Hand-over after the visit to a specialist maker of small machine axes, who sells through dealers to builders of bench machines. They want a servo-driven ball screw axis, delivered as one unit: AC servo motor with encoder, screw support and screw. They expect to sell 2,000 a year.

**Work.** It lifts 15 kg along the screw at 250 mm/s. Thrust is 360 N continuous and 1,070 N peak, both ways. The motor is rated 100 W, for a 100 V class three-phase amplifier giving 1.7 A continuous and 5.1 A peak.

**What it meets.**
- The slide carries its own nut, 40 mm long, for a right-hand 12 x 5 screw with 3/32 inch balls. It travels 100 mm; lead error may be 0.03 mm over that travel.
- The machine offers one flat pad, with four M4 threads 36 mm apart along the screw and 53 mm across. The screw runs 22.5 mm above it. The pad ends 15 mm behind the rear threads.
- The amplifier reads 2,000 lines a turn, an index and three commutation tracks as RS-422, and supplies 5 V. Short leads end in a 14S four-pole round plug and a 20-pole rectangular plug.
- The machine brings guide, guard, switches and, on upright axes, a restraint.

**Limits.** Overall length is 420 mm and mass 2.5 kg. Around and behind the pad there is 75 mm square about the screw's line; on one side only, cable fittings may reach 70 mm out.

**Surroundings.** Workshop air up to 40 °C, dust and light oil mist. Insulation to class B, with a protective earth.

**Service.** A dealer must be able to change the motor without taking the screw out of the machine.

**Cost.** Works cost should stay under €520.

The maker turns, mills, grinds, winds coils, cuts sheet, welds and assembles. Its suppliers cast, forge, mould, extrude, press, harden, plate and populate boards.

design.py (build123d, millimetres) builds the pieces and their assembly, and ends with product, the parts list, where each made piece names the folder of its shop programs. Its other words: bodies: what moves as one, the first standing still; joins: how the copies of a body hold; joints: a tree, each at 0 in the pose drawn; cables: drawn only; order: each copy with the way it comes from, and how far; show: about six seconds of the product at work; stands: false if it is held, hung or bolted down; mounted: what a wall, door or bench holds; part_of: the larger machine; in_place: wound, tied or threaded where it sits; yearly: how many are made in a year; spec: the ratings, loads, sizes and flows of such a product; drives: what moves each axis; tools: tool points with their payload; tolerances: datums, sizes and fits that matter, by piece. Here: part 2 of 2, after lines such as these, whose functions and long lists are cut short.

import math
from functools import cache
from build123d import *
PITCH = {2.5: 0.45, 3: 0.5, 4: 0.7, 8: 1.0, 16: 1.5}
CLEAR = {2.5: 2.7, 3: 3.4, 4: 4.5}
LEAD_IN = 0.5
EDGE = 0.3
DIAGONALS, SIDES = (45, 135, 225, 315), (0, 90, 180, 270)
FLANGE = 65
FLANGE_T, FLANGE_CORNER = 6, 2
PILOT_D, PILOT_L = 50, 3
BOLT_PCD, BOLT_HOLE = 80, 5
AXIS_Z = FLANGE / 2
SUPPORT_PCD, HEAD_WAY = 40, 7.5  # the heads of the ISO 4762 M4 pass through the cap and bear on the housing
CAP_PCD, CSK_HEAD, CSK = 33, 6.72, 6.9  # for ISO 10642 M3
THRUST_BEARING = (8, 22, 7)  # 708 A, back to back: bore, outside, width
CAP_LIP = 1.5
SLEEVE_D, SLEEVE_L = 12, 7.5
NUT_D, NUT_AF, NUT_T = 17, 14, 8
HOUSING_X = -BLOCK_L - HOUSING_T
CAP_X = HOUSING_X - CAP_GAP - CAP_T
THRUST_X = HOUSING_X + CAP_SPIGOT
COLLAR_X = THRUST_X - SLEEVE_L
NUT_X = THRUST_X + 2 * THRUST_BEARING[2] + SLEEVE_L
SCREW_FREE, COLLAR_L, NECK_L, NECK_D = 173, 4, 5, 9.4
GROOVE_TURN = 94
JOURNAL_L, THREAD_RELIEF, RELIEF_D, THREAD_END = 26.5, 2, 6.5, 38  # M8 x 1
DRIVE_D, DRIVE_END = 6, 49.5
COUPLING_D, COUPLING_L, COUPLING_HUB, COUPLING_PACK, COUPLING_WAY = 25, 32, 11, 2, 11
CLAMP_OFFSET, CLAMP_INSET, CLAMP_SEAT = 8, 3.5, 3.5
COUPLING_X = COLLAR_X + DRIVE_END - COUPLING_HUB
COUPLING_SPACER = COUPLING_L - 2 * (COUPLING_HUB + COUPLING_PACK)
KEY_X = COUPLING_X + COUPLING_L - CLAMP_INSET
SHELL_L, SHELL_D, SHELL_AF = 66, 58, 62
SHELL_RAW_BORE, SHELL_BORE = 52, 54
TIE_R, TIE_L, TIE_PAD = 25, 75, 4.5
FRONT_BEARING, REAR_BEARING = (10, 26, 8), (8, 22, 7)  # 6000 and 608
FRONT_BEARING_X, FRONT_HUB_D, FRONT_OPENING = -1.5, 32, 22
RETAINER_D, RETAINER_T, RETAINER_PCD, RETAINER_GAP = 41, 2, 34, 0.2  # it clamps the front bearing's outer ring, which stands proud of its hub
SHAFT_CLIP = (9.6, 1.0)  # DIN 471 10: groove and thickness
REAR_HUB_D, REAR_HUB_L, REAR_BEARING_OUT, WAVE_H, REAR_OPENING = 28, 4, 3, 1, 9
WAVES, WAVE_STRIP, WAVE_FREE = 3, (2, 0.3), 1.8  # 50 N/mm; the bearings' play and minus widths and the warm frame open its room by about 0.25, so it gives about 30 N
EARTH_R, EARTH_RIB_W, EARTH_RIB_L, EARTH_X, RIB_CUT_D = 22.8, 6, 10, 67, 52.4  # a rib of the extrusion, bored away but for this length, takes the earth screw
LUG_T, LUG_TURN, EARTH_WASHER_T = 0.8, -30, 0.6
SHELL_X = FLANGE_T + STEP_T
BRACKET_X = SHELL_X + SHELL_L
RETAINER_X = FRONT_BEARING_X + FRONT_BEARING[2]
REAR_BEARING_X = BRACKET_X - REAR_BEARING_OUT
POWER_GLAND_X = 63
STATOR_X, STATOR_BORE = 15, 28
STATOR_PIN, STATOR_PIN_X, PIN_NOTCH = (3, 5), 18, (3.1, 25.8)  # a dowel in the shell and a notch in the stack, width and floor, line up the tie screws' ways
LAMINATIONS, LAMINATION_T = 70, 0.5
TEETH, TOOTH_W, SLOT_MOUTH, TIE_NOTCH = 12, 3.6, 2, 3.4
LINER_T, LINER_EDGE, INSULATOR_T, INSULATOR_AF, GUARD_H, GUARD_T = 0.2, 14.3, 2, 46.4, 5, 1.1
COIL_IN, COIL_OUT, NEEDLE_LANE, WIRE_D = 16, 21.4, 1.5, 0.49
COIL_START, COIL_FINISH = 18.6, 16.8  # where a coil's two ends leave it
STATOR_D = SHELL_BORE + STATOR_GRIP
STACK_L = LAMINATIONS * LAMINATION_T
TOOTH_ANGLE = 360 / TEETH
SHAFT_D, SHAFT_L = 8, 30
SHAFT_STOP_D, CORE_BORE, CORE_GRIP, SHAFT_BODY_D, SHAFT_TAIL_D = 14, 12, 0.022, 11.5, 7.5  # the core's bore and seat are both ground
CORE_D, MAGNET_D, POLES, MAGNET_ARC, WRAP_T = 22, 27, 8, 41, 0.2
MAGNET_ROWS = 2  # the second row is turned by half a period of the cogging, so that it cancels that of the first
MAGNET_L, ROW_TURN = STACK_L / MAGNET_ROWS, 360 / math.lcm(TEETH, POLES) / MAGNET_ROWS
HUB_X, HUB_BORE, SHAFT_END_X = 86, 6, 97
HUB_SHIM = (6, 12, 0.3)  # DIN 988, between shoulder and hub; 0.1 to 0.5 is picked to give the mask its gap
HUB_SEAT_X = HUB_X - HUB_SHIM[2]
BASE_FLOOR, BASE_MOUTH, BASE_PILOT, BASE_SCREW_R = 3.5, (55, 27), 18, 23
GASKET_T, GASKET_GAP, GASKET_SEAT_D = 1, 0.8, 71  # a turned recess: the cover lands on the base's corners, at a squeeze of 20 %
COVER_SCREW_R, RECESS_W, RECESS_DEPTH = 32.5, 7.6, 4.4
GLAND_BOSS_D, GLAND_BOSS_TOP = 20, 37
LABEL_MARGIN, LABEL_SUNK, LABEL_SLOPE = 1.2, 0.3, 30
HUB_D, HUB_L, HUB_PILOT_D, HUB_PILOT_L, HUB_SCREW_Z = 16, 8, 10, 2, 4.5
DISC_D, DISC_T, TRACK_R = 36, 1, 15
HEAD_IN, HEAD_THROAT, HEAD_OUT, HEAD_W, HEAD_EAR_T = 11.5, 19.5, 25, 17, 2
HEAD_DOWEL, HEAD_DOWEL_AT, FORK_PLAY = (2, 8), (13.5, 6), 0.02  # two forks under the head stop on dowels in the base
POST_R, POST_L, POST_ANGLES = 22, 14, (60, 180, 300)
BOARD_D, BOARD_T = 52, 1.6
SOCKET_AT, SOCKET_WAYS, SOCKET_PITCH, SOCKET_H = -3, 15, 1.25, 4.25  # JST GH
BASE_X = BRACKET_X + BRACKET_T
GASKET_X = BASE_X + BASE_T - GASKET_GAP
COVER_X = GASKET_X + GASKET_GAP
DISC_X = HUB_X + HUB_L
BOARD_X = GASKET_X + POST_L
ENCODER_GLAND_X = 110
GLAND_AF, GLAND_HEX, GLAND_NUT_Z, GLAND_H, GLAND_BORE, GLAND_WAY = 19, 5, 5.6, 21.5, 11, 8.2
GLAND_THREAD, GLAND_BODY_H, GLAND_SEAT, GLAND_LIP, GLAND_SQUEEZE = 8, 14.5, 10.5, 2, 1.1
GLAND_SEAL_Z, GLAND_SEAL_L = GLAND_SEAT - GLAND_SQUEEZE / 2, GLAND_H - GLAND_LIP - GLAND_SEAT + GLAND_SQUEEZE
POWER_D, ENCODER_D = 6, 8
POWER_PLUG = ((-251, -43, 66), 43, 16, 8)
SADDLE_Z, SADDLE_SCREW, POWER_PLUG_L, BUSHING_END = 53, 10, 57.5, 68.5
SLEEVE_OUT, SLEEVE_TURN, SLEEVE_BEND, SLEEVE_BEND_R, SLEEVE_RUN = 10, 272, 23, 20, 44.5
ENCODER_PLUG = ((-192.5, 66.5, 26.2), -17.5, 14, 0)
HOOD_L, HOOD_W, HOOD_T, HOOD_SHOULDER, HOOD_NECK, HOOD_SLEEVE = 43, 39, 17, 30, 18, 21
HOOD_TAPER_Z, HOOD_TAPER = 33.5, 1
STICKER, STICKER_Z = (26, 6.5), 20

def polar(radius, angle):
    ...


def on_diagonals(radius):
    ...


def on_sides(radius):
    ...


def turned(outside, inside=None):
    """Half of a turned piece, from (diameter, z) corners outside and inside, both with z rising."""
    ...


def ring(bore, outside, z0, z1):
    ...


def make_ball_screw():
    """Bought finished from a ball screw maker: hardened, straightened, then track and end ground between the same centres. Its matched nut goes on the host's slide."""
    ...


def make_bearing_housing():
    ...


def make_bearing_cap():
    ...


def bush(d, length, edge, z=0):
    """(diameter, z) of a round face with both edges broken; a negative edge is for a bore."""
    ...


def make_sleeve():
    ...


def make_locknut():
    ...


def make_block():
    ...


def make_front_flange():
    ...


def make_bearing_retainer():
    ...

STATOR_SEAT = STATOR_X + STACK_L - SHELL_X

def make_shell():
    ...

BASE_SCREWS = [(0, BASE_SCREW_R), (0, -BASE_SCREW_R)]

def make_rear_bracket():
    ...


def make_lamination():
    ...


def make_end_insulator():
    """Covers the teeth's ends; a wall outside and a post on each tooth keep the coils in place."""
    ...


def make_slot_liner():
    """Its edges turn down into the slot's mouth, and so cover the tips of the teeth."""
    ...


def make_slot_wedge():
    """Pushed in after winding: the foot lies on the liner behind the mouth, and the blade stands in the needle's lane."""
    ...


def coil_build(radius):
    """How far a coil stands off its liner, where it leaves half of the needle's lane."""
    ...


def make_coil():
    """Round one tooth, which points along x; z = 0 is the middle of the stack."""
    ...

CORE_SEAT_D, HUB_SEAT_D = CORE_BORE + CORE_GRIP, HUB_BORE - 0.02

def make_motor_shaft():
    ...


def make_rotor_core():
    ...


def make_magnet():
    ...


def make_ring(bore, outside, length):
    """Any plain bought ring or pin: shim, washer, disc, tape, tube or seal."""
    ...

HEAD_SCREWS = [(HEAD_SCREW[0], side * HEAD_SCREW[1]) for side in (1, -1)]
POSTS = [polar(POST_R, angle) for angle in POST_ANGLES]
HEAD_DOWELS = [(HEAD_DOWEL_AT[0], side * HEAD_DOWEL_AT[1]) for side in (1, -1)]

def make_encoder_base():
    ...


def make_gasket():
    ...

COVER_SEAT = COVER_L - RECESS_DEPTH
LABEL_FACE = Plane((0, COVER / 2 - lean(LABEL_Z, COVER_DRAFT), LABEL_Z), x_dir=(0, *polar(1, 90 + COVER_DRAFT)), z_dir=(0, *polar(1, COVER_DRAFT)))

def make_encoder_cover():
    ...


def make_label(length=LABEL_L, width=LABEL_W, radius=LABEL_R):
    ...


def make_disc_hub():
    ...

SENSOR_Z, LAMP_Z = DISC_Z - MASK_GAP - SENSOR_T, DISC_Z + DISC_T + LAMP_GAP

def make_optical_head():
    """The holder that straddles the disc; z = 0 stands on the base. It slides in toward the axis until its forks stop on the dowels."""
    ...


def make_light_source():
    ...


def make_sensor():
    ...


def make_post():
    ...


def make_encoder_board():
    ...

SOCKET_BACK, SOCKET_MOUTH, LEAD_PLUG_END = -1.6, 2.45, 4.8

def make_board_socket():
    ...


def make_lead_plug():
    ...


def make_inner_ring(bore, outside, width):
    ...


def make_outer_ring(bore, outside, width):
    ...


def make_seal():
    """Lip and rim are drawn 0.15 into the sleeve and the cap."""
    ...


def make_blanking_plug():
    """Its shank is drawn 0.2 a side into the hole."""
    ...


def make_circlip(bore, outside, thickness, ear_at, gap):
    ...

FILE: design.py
def make_wave_spring():
    """Its crests are drawn 0.1 into the bearing and the bracket."""
    (width, strip), outside = WAVE_STRIP, REAR_BEARING[1] / 2 - EDGE
    middle = (WAVE_H - strip) / 2
    with BuildPart() as spring:
        with BuildLine(mode=Mode.PRIVATE):
            rims = [Spline(*[(*polar(radius, angle), middle + polar(middle + 0.1, WAVES * angle)[0]) for angle in range(0, 360, 15)], periodic=True) for radius in (outside - width, outside)]
        extrude(Face.make_surface_from_curves(*rims), strip, dir=(0, 0, 1))
    return spring.part


def make_dowel(d, length):
    """ISO 2338 m6."""
    with BuildPart() as dowel:
        revolve(turned(bush(d, length, d / 10)))
    return dowel.part


def make_screw(d, length, head_d, head_h, key=0, kind="socket"):
    """ISO 4762 socket, ISO 10642 countersunk, ISO 7045 pan or ISO 4026 set screw."""
    tip = [(0.78 * d, -length), (d, 0.12 * d - length)]
    outline = {"socket": [(d, 0), (head_d, 0), (head_d, 0.9 * head_h), (head_d - 0.2 * head_h, head_h)], "pan": [(d, 0), (head_d, 0), (head_d, head_h)],
               "sunk": [(d, -head_h), (head_d, 0)], "set": [(d, 0)]}[kind]
    top = outline[-1][1]
    with BuildPart() as screw:
        revolve(turned(tip + outline))
        if kind == "pan":
            fillet(screw.edges().filter_by(GeomType.CIRCLE).sort_by(Axis.Z)[-1], 0.55 * head_h)
        with BuildSketch(Plane.XY.offset(top)):
            if key:
                RegularPolygon(key / 2, 6, major_radius=False)
            else:
                Rectangle(0.95 * d, 0.22 * d)
                Rectangle(0.22 * d, 0.95 * d)
        extrude(amount=-0.5 * d, mode=Mode.SUBTRACT)
    return screw.part


def make_coupling_hub(bore):
    """z = 0 is its outer face; a screw along x draws the slit shut."""
    across = Plane.YZ * Pos(CLAMP_OFFSET, CLAMP_INSET)
    with BuildPart() as hub:
        revolve(turned(bush(COUPLING_D, COUPLING_HUB, LEAD_IN), bush(bore, COUPLING_HUB, -EDGE)))
        Box(1, COUPLING_D, 2 * COUPLING_HUB, align=(Align.CENTER, Align.MIN, Align.CENTER), mode=Mode.SUBTRACT)
        with Locations(across):
            Cylinder(2.5 / 2, COUPLING_D, mode=Mode.SUBTRACT)
            Cylinder(CLEAR[2.5] / 2, COUPLING_D, align=(Align.CENTER, Align.CENTER, Align.MIN), mode=Mode.SUBTRACT)
        with Locations(across * Pos(0, 0, CLAMP_SEAT)):
            Cylinder(5 / 2, COUPLING_D, align=(Align.CENTER, Align.CENTER, Align.MIN), mode=Mode.SUBTRACT)
    return hub.part


def make_disc_pack():
    """Stainless discs, bolted by turns to a hub and to the spacer; z = 0 is their middle."""
    with BuildPart() as pack:
        revolve(ring(COUPLING_WAY, COUPLING_D - 1, -0.3, 0.3))
        for way, angle in ((1, 45), (-1, 135)):
            with BuildSketch():
                with PolarLocations(9, 2, angle):
                    Circle(2.5)
            extrude(amount=way * COUPLING_PACK / 2)
    return pack.part


LUG_L = 11


def make_earth_lug():
    with BuildPart() as lug:
        with BuildSketch():
            Circle(2.8)
            Rectangle(LUG_L - 3, 2.4, align=(Align.MIN, Align.CENTER))
            Circle(1.6, mode=Mode.SUBTRACT)
        extrude(amount=LUG_T)
        with BuildSketch(Plane.YZ.offset(LUG_L)):
            with Locations((0, 1.5)):
                Circle(1.45)
                Circle(0.8, mode=Mode.SUBTRACT)
        extrude(amount=-5)
    return lug.part


def make_gland_body():
    with BuildPart() as body:
        with BuildSketch():
            RegularPolygon(GLAND_AF / 2, 6, major_radius=False)
            Circle(GLAND_AF / 2 + 1.2, mode=Mode.INTERSECT)
        extrude(amount=GLAND_HEX)
        revolve(turned([(15, -GLAND_THREAD), (16, 0.5 - GLAND_THREAD), (16, GLAND_BODY_H)]))
        revolve(turned([(GLAND_WAY, -GLAND_THREAD), (GLAND_WAY, GLAND_SEAT), (GLAND_BORE, GLAND_SEAT), (GLAND_BORE, GLAND_H)]), mode=Mode.SUBTRACT)
    return body.part


def make_gland_nut():
    grip = 9.5
    with BuildPart() as nut:
        revolve(ring(0, GLAND_AF + 0.6, GLAND_NUT_Z, GLAND_H))
        fillet(nut.edges().filter_by(GeomType.CIRCLE).sort_by(Axis.Z)[-1], 5)
        with BuildSketch(Plane.XY.offset(GLAND_NUT_Z)):
            RegularPolygon(GLAND_AF / 2, 6, major_radius=False)
            with PolarLocations(GLAND_AF / 2, 6):
                Rectangle(3, 3)
            Circle(GLAND_AF / 2 + 1.2, mode=Mode.INTERSECT)
        extrude(amount=grip)
        revolve(turned([(16, GLAND_NUT_Z), (16, GLAND_BODY_H), (GLAND_BORE, GLAND_BODY_H), (GLAND_BORE, GLAND_H - GLAND_LIP), (GLAND_WAY, GLAND_H - GLAND_LIP), (GLAND_WAY, GLAND_H)]), mode=Mode.SUBTRACT)
    return nut.part


# ---------------------------------------------------------------- the leads' plugs; z = 0 is the mouth

SHELL_SCREWS = [(122, 9.5), (200, 10.5)]  # angle and radius of the back shell's screw heads
SHELL_SCREW_Z, CLAMP_Z, BUSHING_D = 30, 34, 11


def make_plug_shell():
    """Barrel and split back shell of an MS3106B 14S plug."""
    with BuildPart() as shell:
        revolve(turned([(17.1, 0), (17.1, 19.5), (22.4, 19.5), (22.4, 29), (19.5, 30), (19.5, CLAMP_Z)], [(15, 0), (15, 18), (12, 18), (12, CLAMP_Z)]))
        with Locations(Rot(0, 0, 88)):
            with Locations((10.5, 0, 26)):
                Box(4, 3, 9)
            with Locations((9, 0, SHELL_SCREW_Z + 0.5)):
                Box(6, 9, 5)
        for angle, seat in SHELL_SCREWS:
            with Locations(Rot(0, 0, angle) * Pos(seat, 0, SHELL_SCREW_Z) * Rot(0, 90, 0)):
                Cylinder(2.9, 3, align=(Align.CENTER, Align.CENTER, Align.MAX))
                Cylinder(2.9, 5, align=(Align.CENTER, Align.CENTER, Align.MIN), mode=Mode.SUBTRACT)
                Cylinder(2.5 / 2, 3, align=(Align.CENTER, Align.CENTER, Align.MAX), mode=Mode.SUBTRACT)
    return shell.part


def make_plug_insert():
    with BuildPart() as insert:
        revolve(ring(0, 15, 11, 18))
        with Locations(*on_diagonals(3.3)):
            Hole(0.8)
    return insert.part


def make_coupling_ring():
    with BuildPart() as nut:
        revolve(turned([(24.5, 7), (25.5, 7.5), (25.5, 14.5), (24.5, 14.5), (24.5, 17), (27.5, 17), (28.5, 17.5), (28.5, 19), (27.5, 19.5)], [(21, 7), (21, 16), (17.1, 16), (17.1, 19.5)]))
        with BuildSketch(Plane.XY.offset(8.5)):
            with Locations(*[Rot(0, 0, 60 * group + 5 * rib) for group in range(6) for rib in range(9)]):
                Polygon((12, -0.5), (13.2, -0.5), (13.8, 0), (13.2, 0.5), (12, 0.5), align=None)
        extrude(amount=5.5)
    return nut.part


def saddle_outline(z0, z1):
    """Seen from above: a bar with a round ear at each end."""
    with BuildSketch(Plane.XZ.offset(-z0)) as outline:
        with Locations((0, SADDLE_Z)):
            SlotCenterToCenter(2 * SADDLE_SCREW, 9)
    return extrude(outline.sketch, z0 - z1, mode=Mode.PRIVATE)


def make_cable_clamp():
    """MS3057-6A: a fluted nut and the fixed half of the saddle."""
    with BuildPart() as clamp:
        revolve(turned([(22.5, CLAMP_Z), (23.8, CLAMP_Z + 1), (23.8, SADDLE_Z - 4.5)]))
        with Locations(*[Rot(0, 0, 30 + 60 * k) * Pos(12, 0, CLAMP_Z + 7.5) for k in range(6)]):
            Box(2.2, 8, 11, mode=Mode.SUBTRACT)
        with BuildSketch(Plane.XY.offset(SADDLE_Z - 4.5)):
            Circle(9)
            Rectangle(20, 20, align=(Align.CENTER, Align.MIN), mode=Mode.SUBTRACT)
        extrude(amount=9)
        add(saddle_outline(-4, 1.5))
        revolve(ring(0, BUSHING_D, 0, POWER_PLUG_L), mode=Mode.SUBTRACT)
        with Locations(*[Location((side * SADDLE_SCREW, 0, SADDLE_Z), (90, 0, 0)) for side in (1, -1)]):
            Hole(3 / 2)
    return clamp.part


def make_saddle():
    with BuildPart() as saddle:
        with BuildSketch(Plane.XY.offset(SADDLE_Z - 4.5)):
            Circle(8)
            with Locations((0, 2)):
                Rectangle(20, 20, align=(Align.CENTER, Align.MAX), mode=Mode.SUBTRACT)
        extrude(amount=9)
        add(saddle_outline(2, 5))
        revolve(ring(0, BUSHING_D, 0, POWER_PLUG_L), mode=Mode.SUBTRACT)
        with Locations(*[Location((side * SADDLE_SCREW, 5, SADDLE_Z), (-90, 0, 0)) for side in (1, -1)]):
            Hole(3 / 2)
            Cylinder(3, 4, align=(Align.CENTER, Align.CENTER, Align.MIN), mode=Mode.SUBTRACT)
    return saddle.part


def make_power_sleeve():
    """Rubber, lying in a slight bend; z = 0 is the end of the clamp's bushing."""
    with BuildPart() as sleeve:
        with BuildLine(Plane.XZ) as way:
            bend = JernArc((0, 0), (0, 1), SLEEVE_BEND_R, -SLEEVE_BEND)
            Line(bend @ 1, bend @ 1 + (bend % 1) * SLEEVE_RUN)
        with BuildSketch():
            Circle(SLEEVE_OUT / 2)
            Circle(POWER_D / 2, mode=Mode.SUBTRACT)
        sweep(path=way.wire())
    return sleeve.part


HOOD_WALL, LATCH_W, HOOD_INSERT = 1.6, 12.5, (4, 8)
HOOD_SCREW = (2.2, 16.5, HOOD_SHOULDER - 0.5)


def make_hood_half():
    """One of the two like halves of a Honda MR-20L hood, on the side of plus x."""
    side, neck = HOOD_W / 2, HOOD_NECK / 2
    with BuildPart() as hood:
        with BuildSketch(Plane.YZ):
            Polygon((-side, 0), (side, 0), (side, HOOD_SHOULDER), (neck, HOOD_L), (-neck, HOOD_L), (-side, HOOD_SHOULDER), align=None)
        extrude(amount=HOOD_T / 2)
        chamfer(hood.faces().sort_by(Axis.X)[-1].edges(), 0.6)
        with BuildSketch(Plane.XZ):
            Polygon((HOOD_T / 2, HOOD_TAPER_Z), (HOOD_T / 2, HOOD_L), (HOOD_T / 2 - HOOD_TAPER, HOOD_L), align=None)
        extrude(amount=side, both=True, mode=Mode.SUBTRACT)
        with BuildSketch(Plane.YZ):
            Polygon((4 - side, 0), (side - 4, 0), (side - 4, HOOD_SHOULDER - 4), (neck - 3, HOOD_L - 5), (3 - neck, HOOD_L - 5), (4 - side, HOOD_SHOULDER - 4), align=None)
            Rectangle(HOOD_W, HOOD_INSERT[1], align=(Align.CENTER, Align.MIN))
            with Locations((side, 0), (-side, 0)):
                Rectangle(3, 20, align=(Align.CENTER, Align.MIN))
        extrude(amount=HOOD_T / 2 - HOOD_WALL, mode=Mode.SUBTRACT)
        with Locations((0, side, 18), (0, -side, 18)):
            Box(5, 8, 1, mode=Mode.SUBTRACT)
        Hole(SLEEVE_OUT / 2)
        with Locations(HOOD_SCREW, (HOOD_SCREW[0], -HOOD_SCREW[1], HOOD_SCREW[2])):
            Box(4.6, 7, 10, align=(Align.CENTER, Align.CENTER, Align.MIN), mode=Mode.SUBTRACT)
            Cylinder(2 / 2, 3, align=(Align.CENTER, Align.CENTER, Align.MAX), mode=Mode.SUBTRACT)
        with Locations(*[Location((HOOD_T / 2, y, HOOD_SHOULDER + 1), (0, 90, 0)) for y in (8, -8)]):
            Hole(2, 1.2)
    return hood.part


def make_hood_insert():
    with BuildPart() as insert:
        with Locations((0, 0, HOOD_INSERT[0])):
            Box(HOOD_T - 2 * HOOD_WALL, HOOD_W - 3, HOOD_INSERT[1] - HOOD_INSERT[0], align=(Align.CENTER, Align.CENTER, Align.MIN))
            Box(9, 24, HOOD_INSERT[0] + 2, align=(Align.CENTER, Align.CENTER, Align.MAX))
        with BuildSketch(Plane.XY.offset(-2)):
            for x, count in ((-2.8, 7), (0, 6), (2.8, 7)):
                with Locations((x, 0)):
                    with GridLocations(0, 3, 1, count):
                        Rectangle(1.2, 1.6)
        extrude(amount=5, mode=Mode.SUBTRACT)
    return insert.part


def make_hood_latch():
    top = HOOD_W / 2
    with BuildPart() as latch:
        with BuildSketch(Plane.YZ):
            Polygon((top - 3, HOOD_INSERT[0]), (top - 2.4, HOOD_INSERT[0]), (top - 0.9, -2), (top + 0.6, -2.5), (top + 0.6, -4.5), (top, -4.5), (top, -3), (top - 1.4, -2.5), align=None)
        extrude(amount=LATCH_W / 2 - 1.2, both=True)
    return latch.part


# ---------------------------------------------------------------- places

def at(x, turn=0):
    """A frame on the spindle's axis at station x."""
    return Pos(x, 0, AXIS_Z) * Plane.YZ.location * Rot(0, 0, turn)


def round_about(x, places, turn=Rot(0, 0, 0)):
    return [at(x) * Pos(*place) * turn for place in places]


def lying(place, heading, dip, roll):
    return Pos(*place) * Rot(0, 0, heading) * Rot(0, dip, 0) * Plane.YZ.location * Rot(0, 0, roll)


FLIP, OUTWARD = Rot(180, 0, 0), Rot(0, 90, 0)
STACK_END_X = STATOR_X + STACK_L
SCREW_HUB = at(COUPLING_X)
MOTOR_HUB = at(COUPLING_X + COUPLING_L) * FLIP
CLAMP_SCREW = Pos(CLAMP_SEAT, CLAMP_OFFSET, CLAMP_INSET) * OUTWARD
POWER_GLAND = at(POWER_GLAND_X) * Pos(SHELL_AF / 2, 0) * OUTWARD
ENCODER_GLAND = at(ENCODER_GLAND_X) * Pos(GLAND_BOSS_TOP, 0) * OUTWARD
EARTH = at(EARTH_X) * Pos(0, EARTH_R) * Rot(0, 0, LUG_TURN)
CSK_SUNK = (CSK - CSK_HEAD) / 2
SOCKET = at(BOARD_X + BOARD_T) * Pos(SOCKET_AT, 0)
LABEL = at(COVER_X) * LABEL_FACE.offset(-LABEL_SUNK).location
PLUG, HOOD = lying(*POWER_PLUG), lying(*ENCODER_PLUG)
SLEEVE = PLUG * Pos(0, 0, BUSHING_END) * Rot(0, 0, SLEEVE_TURN)
SLEEVE_STRAIGHT = SLEEVE * Pos(SLEEVE_BEND_R, 0) * Rot(0, SLEEVE_BEND, 0) * Pos(-SLEEVE_BEND_R, 0)

if __name__ == "__main__":
    thrust_inner, thrust_outer, sleeve = make_inner_ring(*THRUST_BEARING), make_outer_ring(*THRUST_BEARING), make_sleeve()
    lamination, insulator, liner, wedge, coil, magnet = make_lamination(), make_end_insulator(), make_slot_liner(), make_slot_wedge(), make_coil(), make_magnet()
    support_screw, motor_screw = make_screw(4, 16, 7, 4, 3), make_screw(4, 12, 7, 4, 3)
    cap_screw, retainer_screw = make_screw(3, 8, CSK_HEAD, 1.86, 2, "sunk"), make_screw(3, 12, CSK_HEAD, 1.86, 2, "sunk")
    disc_pack, head_dowel = make_disc_pack(), make_dowel(*HEAD_DOWEL)
    clamp_screw, tie_screw = make_screw(2.5, 10, 4.5, 2.5, 2), make_screw(3, TIE_L, 5.5, 3, 2.5)
    base_screw, cover_screw, small_screw = make_screw(3, 8, 5.6, 2.4, kind="pan"), make_screw(3, 40, 5.5, 3, 2.5), make_screw(2.5, 6, 5, 2.1, kind="pan")
    post, gland_body, gland_nut = make_post(), make_gland_body(), make_gland_nut()
    shell_screw, saddle_screw, hood_screw = make_screw(2.5, 3, 5, 2.1, kind="pan"), make_screw(3, 9, 5.6, 2.4, kind="pan"), make_screw(2, 3, 3.8, 1.6, kind="pan")
    plug_pin, hood_half, hood_latch = make_ring(0, 1.6, 18), make_hood_half(), make_hood_latch()
    assembly = Compound(children=[
        at(0) * make_block(),  # Block-1
        at(KEY_X) * Pos(FLANGE / 2, -CLAMP_OFFSET) * OUTWARD * make_blanking_plug(),  # Key hole plug-1
        at(HOUSING_X) * make_bearing_housing(),  # Bearing housing-1
        at(CAP_X) * make_bearing_cap(),  # Bearing cap-1
        at(CAP_X + CAP_LIP) * make_seal(),  # Grease seal-1
        *[place * cap_screw for place in round_about(CAP_X + CSK_SUNK, on_sides(CAP_PCD / 2), FLIP)],  # Cap screw
        *[place * support_screw for place in round_about(HOUSING_X, on_diagonals(SUPPORT_PCD / 2), FLIP)],  # Support screw
        *[at(THRUST_X + k * THRUST_BEARING[2]) * thrust_outer for k in range(2)],  # Thrust bearing outer ring
        *[at(THRUST_X + k * THRUST_BEARING[2]) * thrust_inner for k in range(2)],  # Thrust bearing inner ring
        at(COLLAR_X, GROOVE_TURN) * make_ball_screw(),  # Ball screw-1
        *[at(x) * sleeve for x in (COLLAR_X, NUT_X - SLEEVE_L)],  # Spacer sleeve
        at(NUT_X) * make_locknut(),  # Locknut-1
        at(NUT_X + NUT_T / 2) * Pos(8 / 2 + 4, 0) * OUTWARD * make_screw(3, 4, 3, 0, 1.5, "set"),  # Locknut set screw-1
        SCREW_HUB * make_coupling_hub(DRIVE_D),  # Coupling screw hub-1
        *[hub * Pos(0, 0, COUPLING_HUB + COUPLING_PACK / 2) * disc_pack for hub in (SCREW_HUB, MOTOR_HUB)],  # Coupling disc pack
        SCREW_HUB * Pos(0, 0, COUPLING_HUB + COUPLING_PACK) * make_ring(COUPLING_WAY, COUPLING_D, COUPLING_SPACER),  # Coupling spacer-1
        MOTOR_HUB * make_coupling_hub(SHAFT_D),  # Coupling motor hub-1
        *[hub * CLAMP_SCREW * clamp_screw for hub in (SCREW_HUB, MOTOR_HUB)],  # Clamp screw
        at(0) * make_front_flange(),  # Front flange-1
        *[place * motor_screw for place in round_about(FLANGE_T, on_diagonals(BOLT_PCD / 2))],  # Motor screw
        at(FRONT_BEARING_X) * make_outer_ring(*FRONT_BEARING),  # Front bearing outer ring-1
        at(FRONT_BEARING_X) * make_inner_ring(*FRONT_BEARING),  # Front bearing inner ring-1
        at(RETAINER_X) * make_bearing_retainer(),  # Bearing retainer-1
        *[place * retainer_screw for place in round_about(CSK_SUNK - PILOT_L, on_sides(RETAINER_PCD / 2), FLIP)],  # Retainer screw
        at(FRONT_BEARING_X - SHAFT_CLIP[1]) * make_circlip(SHAFT_CLIP[0], 12.6, SHAFT_CLIP[1], 6.3, 1.2),  # Shaft circlip-1
        at(0) * make_motor_shaft(),  # Motor shaft-1
        at(STATOR_X) * make_rotor_core(),  # Rotor core-1
        *[at(STATOR_X + row * MAGNET_L, k * 360 / POLES + row * ROW_TURN) * magnet for row in range(MAGNET_ROWS) for k in range(POLES)],  # Magnet
        at(STATOR_X) * make_ring(MAGNET_D, MAGNET_D + 2 * WRAP_T, STACK_L),  # Magnet wrap-1
        at(REAR_BEARING_X) * make_outer_ring(*REAR_BEARING),  # Rear bearing outer ring-1
        at(REAR_BEARING_X) * make_inner_ring(*REAR_BEARING),  # Rear bearing inner ring-1
        at(REAR_BEARING_X + REAR_BEARING[2]) * make_wave_spring(),  # Wave spring-1
        at(SHELL_X) * make_shell(),  # Finned shell-1
        at(STATOR_PIN_X) * Pos(SHELL_AF / 2 - STATOR_PIN[1], 0) * OUTWARD * make_dowel(*STATOR_PIN),  # Stator pin-1
        *[at(STATOR_X + k * LAMINATION_T) * lamination for k in range(LAMINATIONS)],  # Stator lamination
        *[place * insulator for place in (at(STATOR_X) * FLIP, at(STACK_END_X))],  # End insulator
        *[at(STATOR_X - INSULATOR_T, k * TOOTH_ANGLE) * liner for k in range(TEETH)],  # Slot liner
        *[at(STATOR_X - INSULATOR_T, k * TOOTH_ANGLE) * wedge for k in range(TEETH)],  # Slot wedge
        *[at(STATOR_X + STACK_L / 2, (k + 0.5) * TOOTH_ANGLE) * coil for k in range(TEETH)],  # Stator coil
        at(BRACKET_X) * make_rear_bracket(),  # Rear bracket-1
        *[place * tie_screw for place in round_about(BRACKET_X + TIE_PAD, on_diagonals(TIE_R))],  # Tie screw
        EARTH * make_earth_lug(),  # Earth lug-1
        EARTH * Pos(0, 0, LUG_T) * make_ring(3.2, 6, EARTH_WASHER_T),  # Earth washer-1
        EARTH * Pos(0, 0, LUG_T + EARTH_WASHER_T) * make_screw(3, 8, 5.6, 2.4, kind="pan"),  # Earth screw-1
        at(BASE_X) * make_encoder_base(),  # Encoder base-1
        *[place * base_screw for place in round_about(BASE_X + BASE_FLOOR, BASE_SCREWS)],  # Base screw
        *[place * head_dowel for place in round_about(BASE_X, HEAD_DOWELS)],  # Head dowel
        at(HUB_SEAT_X) * make_ring(*HUB_SHIM),  # Hub shim-1
        at(HUB_X, 90) * make_disc_hub(),  # Disc hub-1
        at(HUB_X + HUB_SCREW_Z, 90) * Pos(HUB_SEAT_D / 2 + 5, 0) * OUTWARD * make_screw(3, 5, 3, 0, 1.5, "set"),  # Hub set screw-1
        at(DISC_X) * make_ring(HUB_PILOT_D, DISC_D, DISC_T),  # Code disc-1
        at(GASKET_X) * make_optical_head(),  # Optical head-1
        at(GASKET_X + LAMP_Z) * Pos(TRACK_R, 0) * make_light_source(),  # Light source-1
        at(GASKET_X + SENSOR_Z) * Pos(TRACK_R, 0) * make_sensor(),  # Mask and sensor-1
        *[place * small_screw for place in round_about(GASKET_X + HEAD_EAR_T, HEAD_SCREWS)],  # Head screw
        *[place * post for place in round_about(GASKET_X, POSTS)],  # Board post
        at(BOARD_X) * make_encoder_board(),  # Encoder board-1
        *[place * small_screw for place in round_about(BOARD_X + BOARD_T, POSTS)],  # Board screw
        SOCKET * make_board_socket(),  # Board socket-1
        SOCKET * make_lead_plug(),  # Lead plug-1
        at(GASKET_X - (GASKET_T - GASKET_GAP) / 2) * make_gasket(),  # Cover gasket-1
        at(COVER_X) * make_encoder_cover(),  # Encoder cover-1
        *[place * cover_screw for place in round_about(COVER_X + COVER_SEAT, on_diagonals(COVER_SCREW_R))],  # Cover screw
        LABEL * make_label(),  # Label-1
        *[place * Rot(0, 0, turn) * gland_body for place, turn in ((POWER_GLAND, 10), (ENCODER_GLAND, -10))],  # Gland body
        *[place * Rot(0, 0, turn) * gland_nut for place, turn in ((POWER_GLAND, 10), (ENCODER_GLAND, -20))],  # Gland nut
        POWER_GLAND * Pos(0, 0, GLAND_SEAL_Z) * make_ring(POWER_D, GLAND_BORE, GLAND_SEAL_L),  # Power gland seal-1
        ENCODER_GLAND * Pos(0, 0, GLAND_SEAL_Z) * make_ring(ENCODER_D, GLAND_BORE, GLAND_SEAL_L),  # Encoder gland seal-1
        PLUG * make_plug_shell(),  # Power plug shell-1
        PLUG * make_plug_insert(),  # Power plug insert-1
        *[PLUG * Pos(x, y, 3) * plug_pin for x, y in on_diagonals(3.3)],  # Power plug pin
        PLUG * make_coupling_ring(),  # Power plug ring-1
        *[PLUG * Rot(0, 0, angle) * Pos(seat, 0, SHELL_SCREW_Z) * OUTWARD * shell_screw for angle, seat in SHELL_SCREWS],  # Power plug screw
        PLUG * make_cable_clamp(),  # Power plug clamp-1
        PLUG * make_saddle(),  # Power plug saddle-1
        *[PLUG * Location((side * SADDLE_SCREW, 5, SADDLE_Z), (-90, 0, 0)) * saddle_screw for side in (1, -1)],  # Saddle screw
        PLUG * Pos(0, 0, CLAMP_Z + 4) * make_ring(POWER_D, BUSHING_D, BUSHING_END - CLAMP_Z - 4),  # Power plug bushing-1
        SLEEVE * make_power_sleeve(),  # Power lead sleeve-1
        SLEEVE_STRAIGHT * make_ring(SLEEVE_OUT, SLEEVE_OUT + 0.4, 6.5),  # Marker band-1
        *[HOOD * Rot(0, 0, turn) * hood_half for turn in (0, 180)],  # Encoder plug hood
        HOOD * make_hood_insert(),  # Encoder plug insert-1
        *[HOOD * Rot(0, 0, turn) * hood_latch for turn in (0, 180)],  # Encoder plug latch
        *[HOOD * Rot(0, 0, turn) * Pos(HOOD_SCREW[0], -HOOD_SCREW[1], HOOD_SCREW[2]) * hood_screw for turn in (0, 180)],  # Encoder plug screw
        HOOD * Pos(0, 0, HOOD_L - 5) * make_ring(ENCODER_D, SLEEVE_OUT, HOOD_SLEEVE + 5),  # Encoder lead sleeve-1
        HOOD * Pos(-HOOD_T / 2, 0, STICKER_Z) * Rot(0, -90, 0) * make_label(*STICKER[::-1], EDGE),  # Plug sticker-1
    ])


# ---------------------------------------------------------------- product

def copies(name, count):
    return [f"{name}-{k + 1}" for k in range(count)]


def made(folder, material, finish):
    return {"folder": folder, "material": material, "finish": finish}


def bought(name, material, finish, grams=None, **more):
    return {"bought": name, "material": material, "finish": finish, **({"grams": grams} if grams else {}), **more}

def thread(male, d, start, end):
    return {"male": male, "d": d, "pitch": PITCH[d], "from": start, "to": end}


def one_by_one(names, way, travel):
    return [{"put": [name], "from": way, "travel": travel} for name in names]


def put(names, way, travel):
    return {"put": names if isinstance(names, list) else [names], "from": way, "travel": travel}


def way_of(frame, way=(0, 0, 1)):
    return list((frame * Pos(*way)).position - frame.position)


def via(frame, point, way):
    """A point of a cable and its direction there, both given in a frame."""
    return ["frame", list((frame * Pos(*point)).position), way_of(frame, way)]


def slack(first, points, last):
    """A lead that lies free between two held points."""
    places = [Vector(p) for p in (first[1], *points, last[1])]
    return [first, *[["frame", list(b), list(((b - a).normalized() + (c - b).normalized()).normalized())] for a, b, c in zip(places, places[1:], places[2:])], last]


def coil_end(tooth, radius):
    """Where a wire leaves the rear of a coil."""
    return (*polar(radius, (tooth + 0.5) * TOOTH_ANGLE), STACK_END_X + INSULATOR_T + coil_build(radius))


def link(first, second, lands_on, height):
    """Magnet wire from the finish of one coil to an end of another, laid inside the end turns."""
    middle = (first + second + 1) / 2 * TOOTH_ANGLE
    return {"d": WIRE_D, "finish": "copper", "through": [via(at(0), coil_end(first, COIL_FINISH), (0, 0, 1)),
                                                      via(at(0), (*polar(COIL_IN - 1, middle), STACK_END_X + GUARD_H + height), (*polar(1, middle + 90), 0)),
                                                      via(at(0), coil_end(second, lands_on), (0, 0, -1))]}


FRONT, REAR, UP, FAR = [-1, 0, 0], [1, 0, 0], [0, 0, 1], [0, 1, 0]
OUT, IN = (0, 0, 1), (0, 0, -1)
POWER_SLACK = [(56, 68.5, 32.5), (42, 76.5, 31), (14, 79.5, 26), (-25, 76, 17), (-66, 73.5, 8), (-108, 69.5, 3.5), (-139, 59, 3.2), (-156, 48, 3.2)]
ENCODER_SLACK = [(104, 75.5, 32), (84, 88, 27), (56, 85.5, 18), (24, 69, 9), (-11, 53, 4.5), (-51, 43, 4.2), (-86, 41, 5), (-114, 44, 7.5)]
PHASE_TEETH = {"red": -1, "white": 0, "blue": 1}

power_lead = [via(POWER_GLAND, (0, 0, -GLAND_THREAD), OUT),
              *slack(via(POWER_GLAND, (0, 0, GLAND_H), OUT), POWER_SLACK, via(SLEEVE_STRAIGHT, (0, 0, SLEEVE_RUN), IN)),
              via(SLEEVE_STRAIGHT, (0, 0, 0), IN), via(PLUG, (0, 0, BUSHING_END), IN), via(PLUG, (0, 0, CLAMP_Z), IN)]
encoder_lead = [via(ENCODER_GLAND, (0, 0, -GLAND_THREAD), OUT),
                *slack(via(ENCODER_GLAND, (0, 0, GLAND_H), OUT), ENCODER_SLACK, via(HOOD, (0, 0, HOOD_L + HOOD_SLEEVE), IN)), via(HOOD, (0, 0, HOOD_INSERT[1]), IN)]
phase_cores = [{"d": 1.3, "finish": f"{colour} plastic", "through": [via(POWER_GLAND, (-0.8, 1.6 * tooth, -GLAND_THREAD), IN),
                                                                   via(at(0), coil_end(tooth, COIL_START), IN)]} for colour, tooth in PHASE_TEETH.items()]
earth_core = {"d": 1.3, "finish": "green plastic", "through": [via(POWER_GLAND, (-2, 0, -GLAND_THREAD), IN), via(at(0), (17, 6, EARTH_X), (-0.2, 1, 0.3)),
                                                               via(EARTH, (LUG_L, 0, 1.5), (-1, 0, 0)), via(EARTH, (LUG_L - 4, 0, 1.5), (-1, 0, 0))]}
plug_cores = [{"d": 1.3, "finish": f"{colour} plastic", "through": [via(PLUG, (*polar(1.4, angle), CLAMP_Z), IN), via(PLUG, (*polar(3.3, angle), 21), IN)]}
              for colour, angle in zip((*PHASE_TEETH, "green"), DIAGONALS)]
series_links = [link(tooth + 3 * k, tooth + 3 * k + 3, COIL_START, 3.5 + tooth) for tooth in PHASE_TEETH.values() for k in range(3)]
star_links = [link(tooth, tooth + 1, COIL_FINISH, 2) for tooth in (8, 9)]
signal_cores = [{"d": 0.8, "finish": "grey plastic", "through": [via(ENCODER_GLAND, ((k % 3 - 1) * 1.2, (k // 3 - 2) * 1.2, -GLAND_THREAD), IN),
                                                                via(SOCKET, (LEAD_PLUG_END, (k - SOCKET_WAYS // 2) * SOCKET_PITCH, SOCKET_H / 2 + 0.3), (-1, 0, 0))]} for k in range(SOCKET_WAYS)]

STEEL, BLACK_STEEL, MATT_NICKEL, OLIVE, GREY = "steel", "blackened steel", "#77756e nickel", "#45452f paint", "#8b9296 plastic"
THRUST = "angular contact ball bearing 708 A P5, 8 x 22 x 7, greased, of a matched pair"
FRONT_BALLS, REAR_BALLS = "sealed ball bearing 6000-2RS C3, 10 x 26 x 8", "sealed ball bearing 608-2RS C3, 8 x 22 x 7"
BALL_SCREW = "precision ground ball screw shaft 12 x 5, right hand, grade C5, gothic arch, 58 to 62 HRC, with the finished end for an 8 mm support unit"
COUPLING = "clamping double disc coupling 25 x 32, bores 6 and 8, 2 N m, offset 0.15"
OPTICS = "optical encoder head, phased array, 6 channels with push-pull current outputs of 50 to 250 uA, 200 kHz, 5 V 10 mA, infrared LED 20 mA, 16 pins"
JST = "JST GH connector, 15 ways, keyed"
GLAND = "cable gland M16 x 1.5 for cables of 4 to 10, polyamide, IP68"
ROUND_PLUG = "plug MS3106B14S-2P with cable clamp MS3057-6A, bushing and sleeve, 4 poles, 13 A"
HOOD_PLUG = "plug Honda MR-20F with hood MR-20L and sleeve, 20 poles"
laminations, liners, coils, magnets = copies("Stator lamination", LAMINATIONS), copies("Slot liner", TEETH), copies("Stator coil", TEETH), copies("Magnet", MAGNET_ROWS * POLES)
wedges, head_dowels = copies("Slot wedge", TEETH), copies("Head dowel", 2)
coupling = ["Coupling screw hub-1", *copies("Coupling disc pack", 2), "Coupling spacer-1", "Coupling motor hub-1"]
round_plug = ["Power plug shell-1", "Power plug insert-1", *copies("Power plug pin", 4), "Power plug ring-1", *copies("Power plug screw", 2), "Power plug clamp-1",
              "Power plug saddle-1", *copies("Saddle screw", 2), "Power plug bushing-1", "Power lead sleeve-1"]
hood_plug = [*copies("Encoder plug hood", 2), "Encoder plug insert-1", *copies("Encoder plug latch", 2), *copies("Encoder plug screw", 2), "Encoder lead sleeve-1"]

product = {
    "name": "Servo motor with ball screw, 100 W",
    "yearly": 2000,
    "pieces": {
        "Block": made("block", "aluminium 6061-T6", "black anodised"),
        "Bearing housing": made("bearing_housing", "steel C45", MATT_NICKEL),
        "Bearing cap": made("bearing_cap", "steel C45", MATT_NICKEL),
        "Spacer sleeve": made("spacer_sleeve", "steel C45", STEEL),
        "Locknut": {**made("locknut", "steel C45", BLACK_STEEL),
                    "threads": [thread(False, 8, [0, 0, 0], [0, 0, NUT_T]), thread(False, 3, [NUT_D / 2, 0, NUT_T / 2], [8 / 2, 0, NUT_T / 2])]},
        "Front flange": made("front_flange", "aluminium A380", "black paint"),
        "Bearing retainer": made("bearing_retainer", "mild steel S235", "zinc steel"),
        "Finned shell": made("finned_shell", "aluminium 6063-T6", "black anodised"),
        "Rear bracket": made("rear_bracket", "aluminium A380", "black paint"),
        "Stator lamination": made("stator_lamination", "electrical steel M400-50A", STEEL),
        "End insulator": made("end_insulator", "PBT-GF30 V0", "#e6e0cc plastic"),
        "Motor shaft": made("motor_shaft", "steel C45", STEEL),
        "Rotor core": made("rotor_core", "free-cutting steel 11SMnPb30", STEEL),
        "Encoder base": made("encoder_base", "aluminium A380", "black paint"),
        "Disc hub": made("disc_hub", "aluminium 6061-T6", "aluminium"),
        "Encoder board": made("encoder_board", "FR4", "green plastic"),
        "Cover gasket": made("cover_gasket", "rubber NBR", "black rubber"),
        "Encoder cover": made("encoder_cover", "aluminium A380", "black paint"),
        "Label": made("label", "PET", "white plastic"),
        "Ball screw": bought(BALL_SCREW, "case-hardening steel 16MnCr5", STEEL, threads=[thread(True, 8, [0, 0, THREAD_END], [0, 0, JOURNAL_L + THREAD_RELIEF])]),
        "Grease seal": bought("shaft seal G 12 x 18 x 3, NBR", "rubber NBR", "black rubber", 1),
        "Key hole plug": bought("blanking plug for a 6 mm hole, NBR", "rubber NBR", "black rubber"),
        "Hub shim": bought("shim ring DIN 988 6 x 12 x 0.3", "steel", STEEL),
        "Thrust bearing outer ring": bought(THRUST, "bearing steel 100Cr6", STEEL, 8),
        "Thrust bearing inner ring": bought(THRUST, "bearing steel 100Cr6", STEEL, 4),
        "Front bearing outer ring": bought(FRONT_BALLS, "bearing steel 100Cr6", STEEL, 13),
        "Front bearing inner ring": bought(FRONT_BALLS, "bearing steel 100Cr6", STEEL, 6),
        "Rear bearing outer ring": bought(REAR_BALLS, "bearing steel 100Cr6", STEEL, 8),
        "Rear bearing inner ring": bought(REAR_BALLS, "bearing steel 100Cr6", STEEL, 4),
        "Shaft circlip": bought("circlip DIN 471 10 x 1", "spring steel", BLACK_STEEL, flexible=True),
        "Wave spring": bought(f"wave spring washer for a 608 bearing, 21.4 x 17.4 x 0.3, {WAVES} waves, {WAVE_FREE} free, 40 N at {WAVE_H}", "spring steel", BLACK_STEEL, flexible=True),
        "Coupling screw hub": bought(COUPLING, "aluminium 7075-T6", "aluminium", threads=[thread(False, 2.5, [-0.5, CLAMP_OFFSET, CLAMP_INSET], [-9, CLAMP_OFFSET, CLAMP_INSET])]),
        "Coupling motor hub": bought(COUPLING, "aluminium 7075-T6", "aluminium", threads=[thread(False, 2.5, [-0.5, CLAMP_OFFSET, CLAMP_INSET], [-9, CLAMP_OFFSET, CLAMP_INSET])]),
        "Coupling disc pack": bought(COUPLING, "stainless steel 304", STEEL),
        "Coupling spacer": bought(COUPLING, "aluminium 7075-T6", "aluminium"),
        "Magnet": bought(f"samarium cobalt arc magnet Sm2Co17, Br 1.05 T, {MAGNET_D} x {CORE_D} x {MAGNET_L}, {MAGNET_ARC} degrees, magnetised in parallel", "steel", "#55585c paint", 3.1),
        "Magnet wrap": bought("glass fibre banding tape 0.2, resin bonded", "fabric", "#c9b77a plastic", 1),
        "Slot liner": bought("polyester slot liner 0.2, class B", "PET", "white plastic", flexible=True),
        "Slot wedge": bought("polyester slot wedge with phase barrier, T section, class B", "PET", "white plastic"),
        "Stator coil": bought("winding of enamelled copper wire 0.45, 34 turns", "copper", "copper", 4.6),
        "Earth lug": bought("ring terminal M3, 0.5 mm2", "copper", "tin"),
        "Earth washer": bought("toothed lock washer DIN 6798 A 3.2, captive on its screw", "spring steel", "zinc steel"),
        "Code disc": bought("glass code disc 36 x 10 x 1, 2000 lines with index and commutation tracks", "glass", "clear"),
        "Optical head": bought(OPTICS, "PC", "black plastic"),
        "Light source": bought(OPTICS, "PC", "clear"),
        "Mask and sensor": bought(OPTICS, "glass", "#30284a plastic"),
        "Board post": bought("hexagon spacer M2.5 x 14, male and female", "brass C360", "brass",
                             threads=[thread(True, 2.5, [0, 0, 0], [0, 0, -5]), thread(False, 2.5, [0, 0, POST_L], [0, 0, POST_L - 7])]),
        "Board socket": bought(JST, "PA6", "#e8e2d0 plastic"),
        "Lead plug": bought(JST, "PA6", "white plastic"),
        "Gland body": bought(GLAND, "PA6", GREY, threads=[thread(True, 16, [0, 0, 0], [0, 0, -GLAND_THREAD]), thread(True, 16, [0, 0, GLAND_HEX], [0, 0, GLAND_BODY_H])]),
        "Gland nut": bought(GLAND, "PA6", GREY, threads=[thread(False, 16, [0, 0, GLAND_NUT_Z], [0, 0, GLAND_BODY_H])]),
        "Power gland seal": bought(GLAND, "rubber NBR", "black rubber"),
        "Encoder gland seal": bought(GLAND, "rubber NBR", "black rubber"),
        **{name: bought(ROUND_PLUG, "aluminium A380", OLIVE) for name in ("Power plug shell", "Power plug ring", "Power plug clamp", "Power plug saddle")},
        **{name: bought(ROUND_PLUG, "steel", "#34342a paint") for name in ("Power plug screw", "Saddle screw")},
        **{name: bought(ROUND_PLUG, "rubber CR", "black rubber") for name in ("Power plug insert", "Power plug bushing", "Power lead sleeve")},
        "Power plug pin": bought(ROUND_PLUG, "brass C360", "silver"),
        "Marker band": bought("self-adhesive cable marker, 6.5 wide", "PVC", "#b08d42 plastic"),
        "Plug sticker": bought("self-adhesive label, 26 x 6.5", "PET", "#b9bdb9 plastic"),
        "Encoder plug hood": bought(HOOD_PLUG, "ABS", "#6c716c plastic"),
        "Encoder plug insert": bought(HOOD_PLUG, "PBT-GF30", "#12408c plastic"),
        "Encoder plug latch": bought(HOOD_PLUG, "stainless spring steel 301", STEEL),
        "Encoder plug screw": bought(HOOD_PLUG, "steel", STEEL),
        "Encoder lead sleeve": bought(HOOD_PLUG, "rubber CR", "black rubber"),
        # All screws that clamp metal or the board go in with a medium thread locker, but for the earth screw.
        # The head screws clamp polycarbonate: they have a dry nylon patch instead, and take 0.08 N m.
        "Support screw": {"bought": "ISO4762 M4x16", "finish": BLACK_STEEL},
        "Cap screw": {"bought": "ISO10642 M3x8", "finish": BLACK_STEEL},
        "Retainer screw": {"bought": "ISO10642 M3x12", "finish": BLACK_STEEL},
        "Stator pin": {"bought": "ISO2338 3x5"},
        "Head dowel": {"bought": "ISO2338 2x8"},
        "Motor screw": {"bought": "ISO4762 M4x12", "finish": "stainless steel"},
        "Clamp screw": {"bought": "ISO4762 M2.5x10", "finish": BLACK_STEEL},
        "Tie screw": {"bought": f"ISO4762 M3x{TIE_L}"},
        "Locknut set screw": bought("set screw M3 x 4 with brass tip", "steel", BLACK_STEEL, threads=[thread(True, 3, [0, 0, 0], [0, 0, -4])]),
        "Hub set screw": {"bought": "ISO4026 M3x5"},
        "Earth screw": {"bought": "ISO7045 M3x8"},
        "Base screw": {"bought": "ISO7045 M3x8"},
        "Head screw": {"bought": "ISO7045 M2.5x6"},
        "Board screw": {"bought": "ISO7045 M2.5x6"},
        "Cover screw": {"bought": "ISO4762 M3x40", "finish": BLACK_STEEL},
    },
    "bodies": {
        "frame": ["Block-1"],
        "spindle": ["Ball screw-1", *copies("Spacer sleeve", 2), *copies("Thrust bearing inner ring", 2), "Locknut-1", "Locknut set screw-1",
                    *coupling, *copies("Clamp screw", 2),
                    "Motor shaft-1", "Shaft circlip-1", "Front bearing inner ring-1", "Rear bearing inner ring-1", "Rotor core-1", *magnets, "Magnet wrap-1",
                    "Hub shim-1", "Disc hub-1", "Hub set screw-1", "Code disc-1"],
    },
    "joins": [
        ["Grease seal-1", "Bearing cap-1", "press"], ["Key hole plug-1", "Block-1", "press"],
        *[[inner, "Ball screw-1", "press"] for inner in copies("Thrust bearing inner ring", 2)],
        ["Coupling screw hub-1", "Ball screw-1", "clamp"], ["Coupling motor hub-1", "Motor shaft-1", "clamp"],
        ["Front bearing inner ring-1", "Motor shaft-1", "press"], ["Rear bearing inner ring-1", "Motor shaft-1", "press"],
        ["Shaft circlip-1", "Motor shaft-1", "snap"], ["Stator pin-1", "Finned shell-1", "press"], *[[dowel, "Encoder base-1", "press"] for dowel in head_dowels],
        ["Rotor core-1", "Motor shaft-1", "press"], *[[magnet, "Rotor core-1", "glue"] for magnet in magnets], *[["Magnet wrap-1", magnet, "glue"] for magnet in magnets],
        # The laminations are bonded by their own varnish, and the stack is shrunk into the shell.
        *[[a, b, "glue"] for a, b in zip(laminations, laminations[1:])], *[[sheet, "Finned shell-1", "press"] for sheet in laminations],
        # The encoder base has a liquid gasket, as the glands' threads do; it only seals, the screws hold, and it comes off again
        ["Rear bracket-1", "Encoder base-1", "glue"],
        # Insulators, liners, wedges and coils are bonded by the winding's varnish, and each coil is wound round both insulators
        ["End insulator-1", laminations[0], "glue"], ["End insulator-2", laminations[-1], "glue"],
        *[[coil, "End insulator-2", "tie"] for coil in coils], *[[liner, coil, "glue"] for liner, coil in zip(liners, coils)], *[[wedge, liner, "glue"] for wedge, liner in zip(wedges, liners)],
        ["Code disc-1", "Disc hub-1", "glue"], ["Optical head-1", "Encoder board-1", "solder"], ["Board socket-1", "Encoder board-1", "solder"],
        ["Label-1", "Encoder cover-1", "glue"], ["Marker band-1", "Power lead sleeve-1", "glue"], ["Plug sticker-1", "Encoder plug hood-2", "glue"],
    ],
    # The two fits that carry the motor's torque: the stack is 0.04 to 0.14 tight in the shell, and the core 0.007 to 0.026 on the shaft.
    "tolerances": {
        "Stator lamination": {"features": [{"at": [-STATOR_D / 2, 0, LAMINATION_T / 2], "size": [-0.04, 0.04]}]},
        "Finned shell": {"features": [{"at": [-SHELL_BORE / 2, 0, STATOR_SEAT / 2], "size": [-0.02, 0]}]},
        "Motor shaft": {"features": [{"at": [CORE_SEAT_D / 2, 0, STATOR_X + STACK_L / 2], "size": "js5"}]},
        "Rotor core": {"features": [{"at": [CORE_BORE / 2, 0, STACK_L / 2], "size": "H6"}]},
    },
    "joints": [{"name": "spindle", "type": "hinge", "on": "frame", "moves": "spindle", "at": [0, 0, AXIS_Z], "axis": REAR}],
    # Direct drive, at the rated 3000 rpm: 0.21 N m an ampere. On the 5 mm lead that is 250 mm/s, 360 N rated and 1070 N peak; lifting the payload takes 0.13 N m.
    "drives": [{"joint": "spindle", "by": ["Stator coil-1", "Magnet-1"], "rated": 0.32, "peak": 0.95, "speed": 18000, "brake": False}],
    "tools": [{"on": "Ball screw-1", "at": [COLLAR_X - SCREW_FREE, 0, AXIS_Z], "payload_kg": 15}],
    # Power: three phases from the host's amplifier, 100 V class, 1.7 A rated and 5.1 A peak, by the round plug (13 A) and four cores of 0.5 mm2; each phase runs through four coils to the star point.
    # A phase has 1.4 ohm cold and 1.8 hot, so the winding loses 16 W at the rated current; fins and flange carry that off at about 60 K of rise, within class B.
    # Earth: the green core is screwed to the bare rib inside the shell, on a toothed washer, and is longer than the phase cores. The stack is shrunk into the shell's bare bore.
    # Machined faces are masked from paint and anodising. The tie screws draw flange and bracket dry onto the shell's ends, which bonds them; the sealant lies only in the bore's chamfers.
    # Encoder: 5 V, 0.35 A at most, from the amplifier by the rectangular plug, the screened lead and the board's socket; A, B, Z, U, V and W return as RS-422 pairs.
    # Optical head: the board feeds the lamp 20 mA and the sensor 5 V, each with its own return pin, and compares each track's two antiphase signals, so the lamp's drift cancels.
    # There is no fan, and no brake: the screw can be driven back, so an upright axis needs a restraint in the host.
    # Fuse, overload trip, stop button, contactor, travel switches and the screw's guard are the host's; stop button and switches cut the amplifier.
    "cables": [{"d": POWER_D, "finish": "black rubber", "through": power_lead}, {"d": ENCODER_D, "finish": "black rubber", "through": encoder_lead},
               *phase_cores, earth_core, *plug_cores, *series_links, *star_links, *signal_cores],
    "order": [
        # The sheets drop onto a mandrel, with a blade in the pin's notch, and are pressed and baked there into one stack.
        {"group": "stator", "steps": [
            {"put": [laminations[0]]}, *one_by_one(laminations[1:], REAR, 5), put("End insulator-1", FRONT, 10), put("End insulator-2", REAR, 10),
            put(liners, REAR, 45), {"put": coils, "in_place": "wound"}, put(wedges, REAR, 45)]},
        # The shell is warmed to 180 C for the stator. All four cores are connected through its open rear end, so no wire ties it to the bracket.
        {"group": "frame", "steps": [
            {"put": ["Finned shell-1"]}, put("Stator pin-1", FAR, 10), put("@stator", FRONT, 55), put(["Gland body-1", "Gland nut-1", "Power gland seal-1"], FAR, 15),
            put("Earth lug-1", REAR, 15), put("Earth washer-1", REAR, 15), put("Earth screw-1", REAR, 20)]},
        # A stepped comb spaces the magnets, north and south by turns, and holds the turn between the rows within 0.2 degrees while their adhesive cures.
        {"group": "rotor", "steps": [
            {"put": ["Motor shaft-1"]}, put("Rotor core-1", REAR, 90), put(magnets[:POLES], REAR, 90), put(magnets[POLES:], REAR, 90), {"put": ["Magnet wrap-1"], "in_place": "wound"},
            put(["Rear bearing inner ring-1", "Rear bearing outer ring-1"], REAR, 35)]},
        {"group": "bracket", "steps": [{"put": ["Rear bracket-1"]}, put("Wave spring-1", FRONT, 15)]},
        {"group": "base", "steps": [{"put": ["Encoder base-1"]}, put(head_dowels, REAR, 12)]},
        {"group": "board", "steps": [{"put": ["Encoder board-1"]}, put("Board socket-1", REAR, 10), put(["Optical head-1", "Light source-1", "Mask and sensor-1"], FRONT, 10)]},
        # With the hub clamped on a mandrel, the disc's tracks are centred within 0.005 under a microscope, and its index is put a quarter turn from the set screw.
        {"group": "disc", "steps": [{"put": ["Disc hub-1"]}, put("Code disc-1", REAR, 10)]},
        {"group": "cover", "steps": [
            {"put": ["Encoder cover-1"]}, put(["Gland body-2", "Gland nut-2", "Encoder gland seal-1"], FAR, 15), put("Label-1", UP, 10)]},
        {"group": "motor", "steps": [
            # The retainer's screws take 0.25 N m: 1.6 kN on the outer ring.
            {"put": ["Front flange-1"]}, put(["Front bearing outer ring-1", "Front bearing inner ring-1"], REAR, 20), put("Bearing retainer-1", REAR, 10), put(copies("Retainer screw", 4), FRONT, 20),
            put("@rotor", REAR, 50), put("Shaft circlip-1", FRONT, 35), put("@frame", REAR, 100), put("@bracket", REAR, 35), put(copies("Tie screw", 4), REAR, 85),
            put("@base", REAR, 25), put(copies("Base screw", 2), REAR, 20), put("Hub shim-1", REAR, 20), put("@disc", REAR, 20), put(copies("Board post", 3), REAR, 20),
            put("@board", FAR, 60), put(copies("Head screw", 2), REAR, 25), put(copies("Board screw", 3), REAR, 12), {"put": ["Lead plug-1"], "path": [[0, 4, 0], [15, 0, 0]]},
            # Phasing: 1.5 A direct current from U to V, for a minute at most, pulls the rotor onto a pole. The hub is turned on its shim, by the driver in its set screw,
            # until the index fires, which is also the rising edge of track U, and the screw, now on top, is tightened. The shaft is then spun from outside:
            # that edge must meet the zero crossing of the voltage from U to V within 5 electrical degrees, which costs 0.4 % of the torque.
            put("Hub set screw-1", UP, 30),
            put("Cover gasket-1", REAR, 30), put("@cover", REAR, 30), put(copies("Cover screw", 4), REAR, 50)]},
        {"group": "cap", "steps": [{"put": ["Bearing cap-1"]}, put("Grease seal-1", REAR, 10)]},
        # The cap's screws take 0.6 N m: 3.6 kN on the outer rings, against 1070 N of thrust. The support is then one closed unit.
        {"group": "housing", "steps": [
            {"put": ["Bearing housing-1"]}, *[put([f"Thrust bearing outer ring-{k}", f"Thrust bearing inner ring-{k}"], FRONT, 25) for k in (2, 1)],
            put("@cap", FRONT, 10), put(copies("Cap screw", 4), FRONT, 15)]},
        {"group": "screw", "steps": [
            {"put": ["Ball screw-1"]}, put("Spacer sleeve-1", REAR, 55), put("@housing", REAR, 55), put("Spacer sleeve-2", REAR, 35),
            put("Locknut-1", REAR, 25), put("Locknut set screw-1", FAR, 15), put(coupling, REAR, 20), put("Clamp screw-1", FAR, 25)]},
        {"put": ["Block-1"]},
        put("@screw", FRONT, 60), put(copies("Support screw", 4), FRONT, 30),
        put("@motor", REAR, 40),
        *[{"put": [name], "path": [[14, 0, 0], [0, *polar(25, angle)]]} for name, angle in zip(copies("Motor screw", 4), DIAGONALS)],
        put("Clamp screw-2", FAR, 40), put("Key hole plug-1", FAR, 10),
        put(round_plug, way_of(PLUG, IN), 30), {"put": ["Marker band-1"], "in_place": "wound"},
        put([name for name in hood_plug if not name.endswith("-2")], way_of(HOOD, IN), 30), put([name for name in hood_plug if name.endswith("-2")], way_of(HOOD, (-1, 0, 0)), 30),
        put("Plug sticker-1", way_of(HOOD, (-1, 0, 0)), 10),
    ],
    "show": [{"move": {"spindle": 4 * 360}, "seconds": 3}, {"move": {"spindle": 4 * 360}, "seconds": 0.5}, {"move": {"spindle": 0}, "seconds": 3}],
    "stands": False,
    "mounted": ["Block-1"],
    "part_of": "feed axis of a machine",
    "spec": {"grams": 2200, "volts": 100, "watts": 100,
             "loads": [{"joint": "spindle", "newton_metres": 0.95},
                       *[{"on": "Ball screw-1", "newtons": 1070, "way": way, "at": [COLLAR_X - SCREW_FREE / 2, 0, AXIS_Z]} for way in (FRONT, REAR)]]},
}
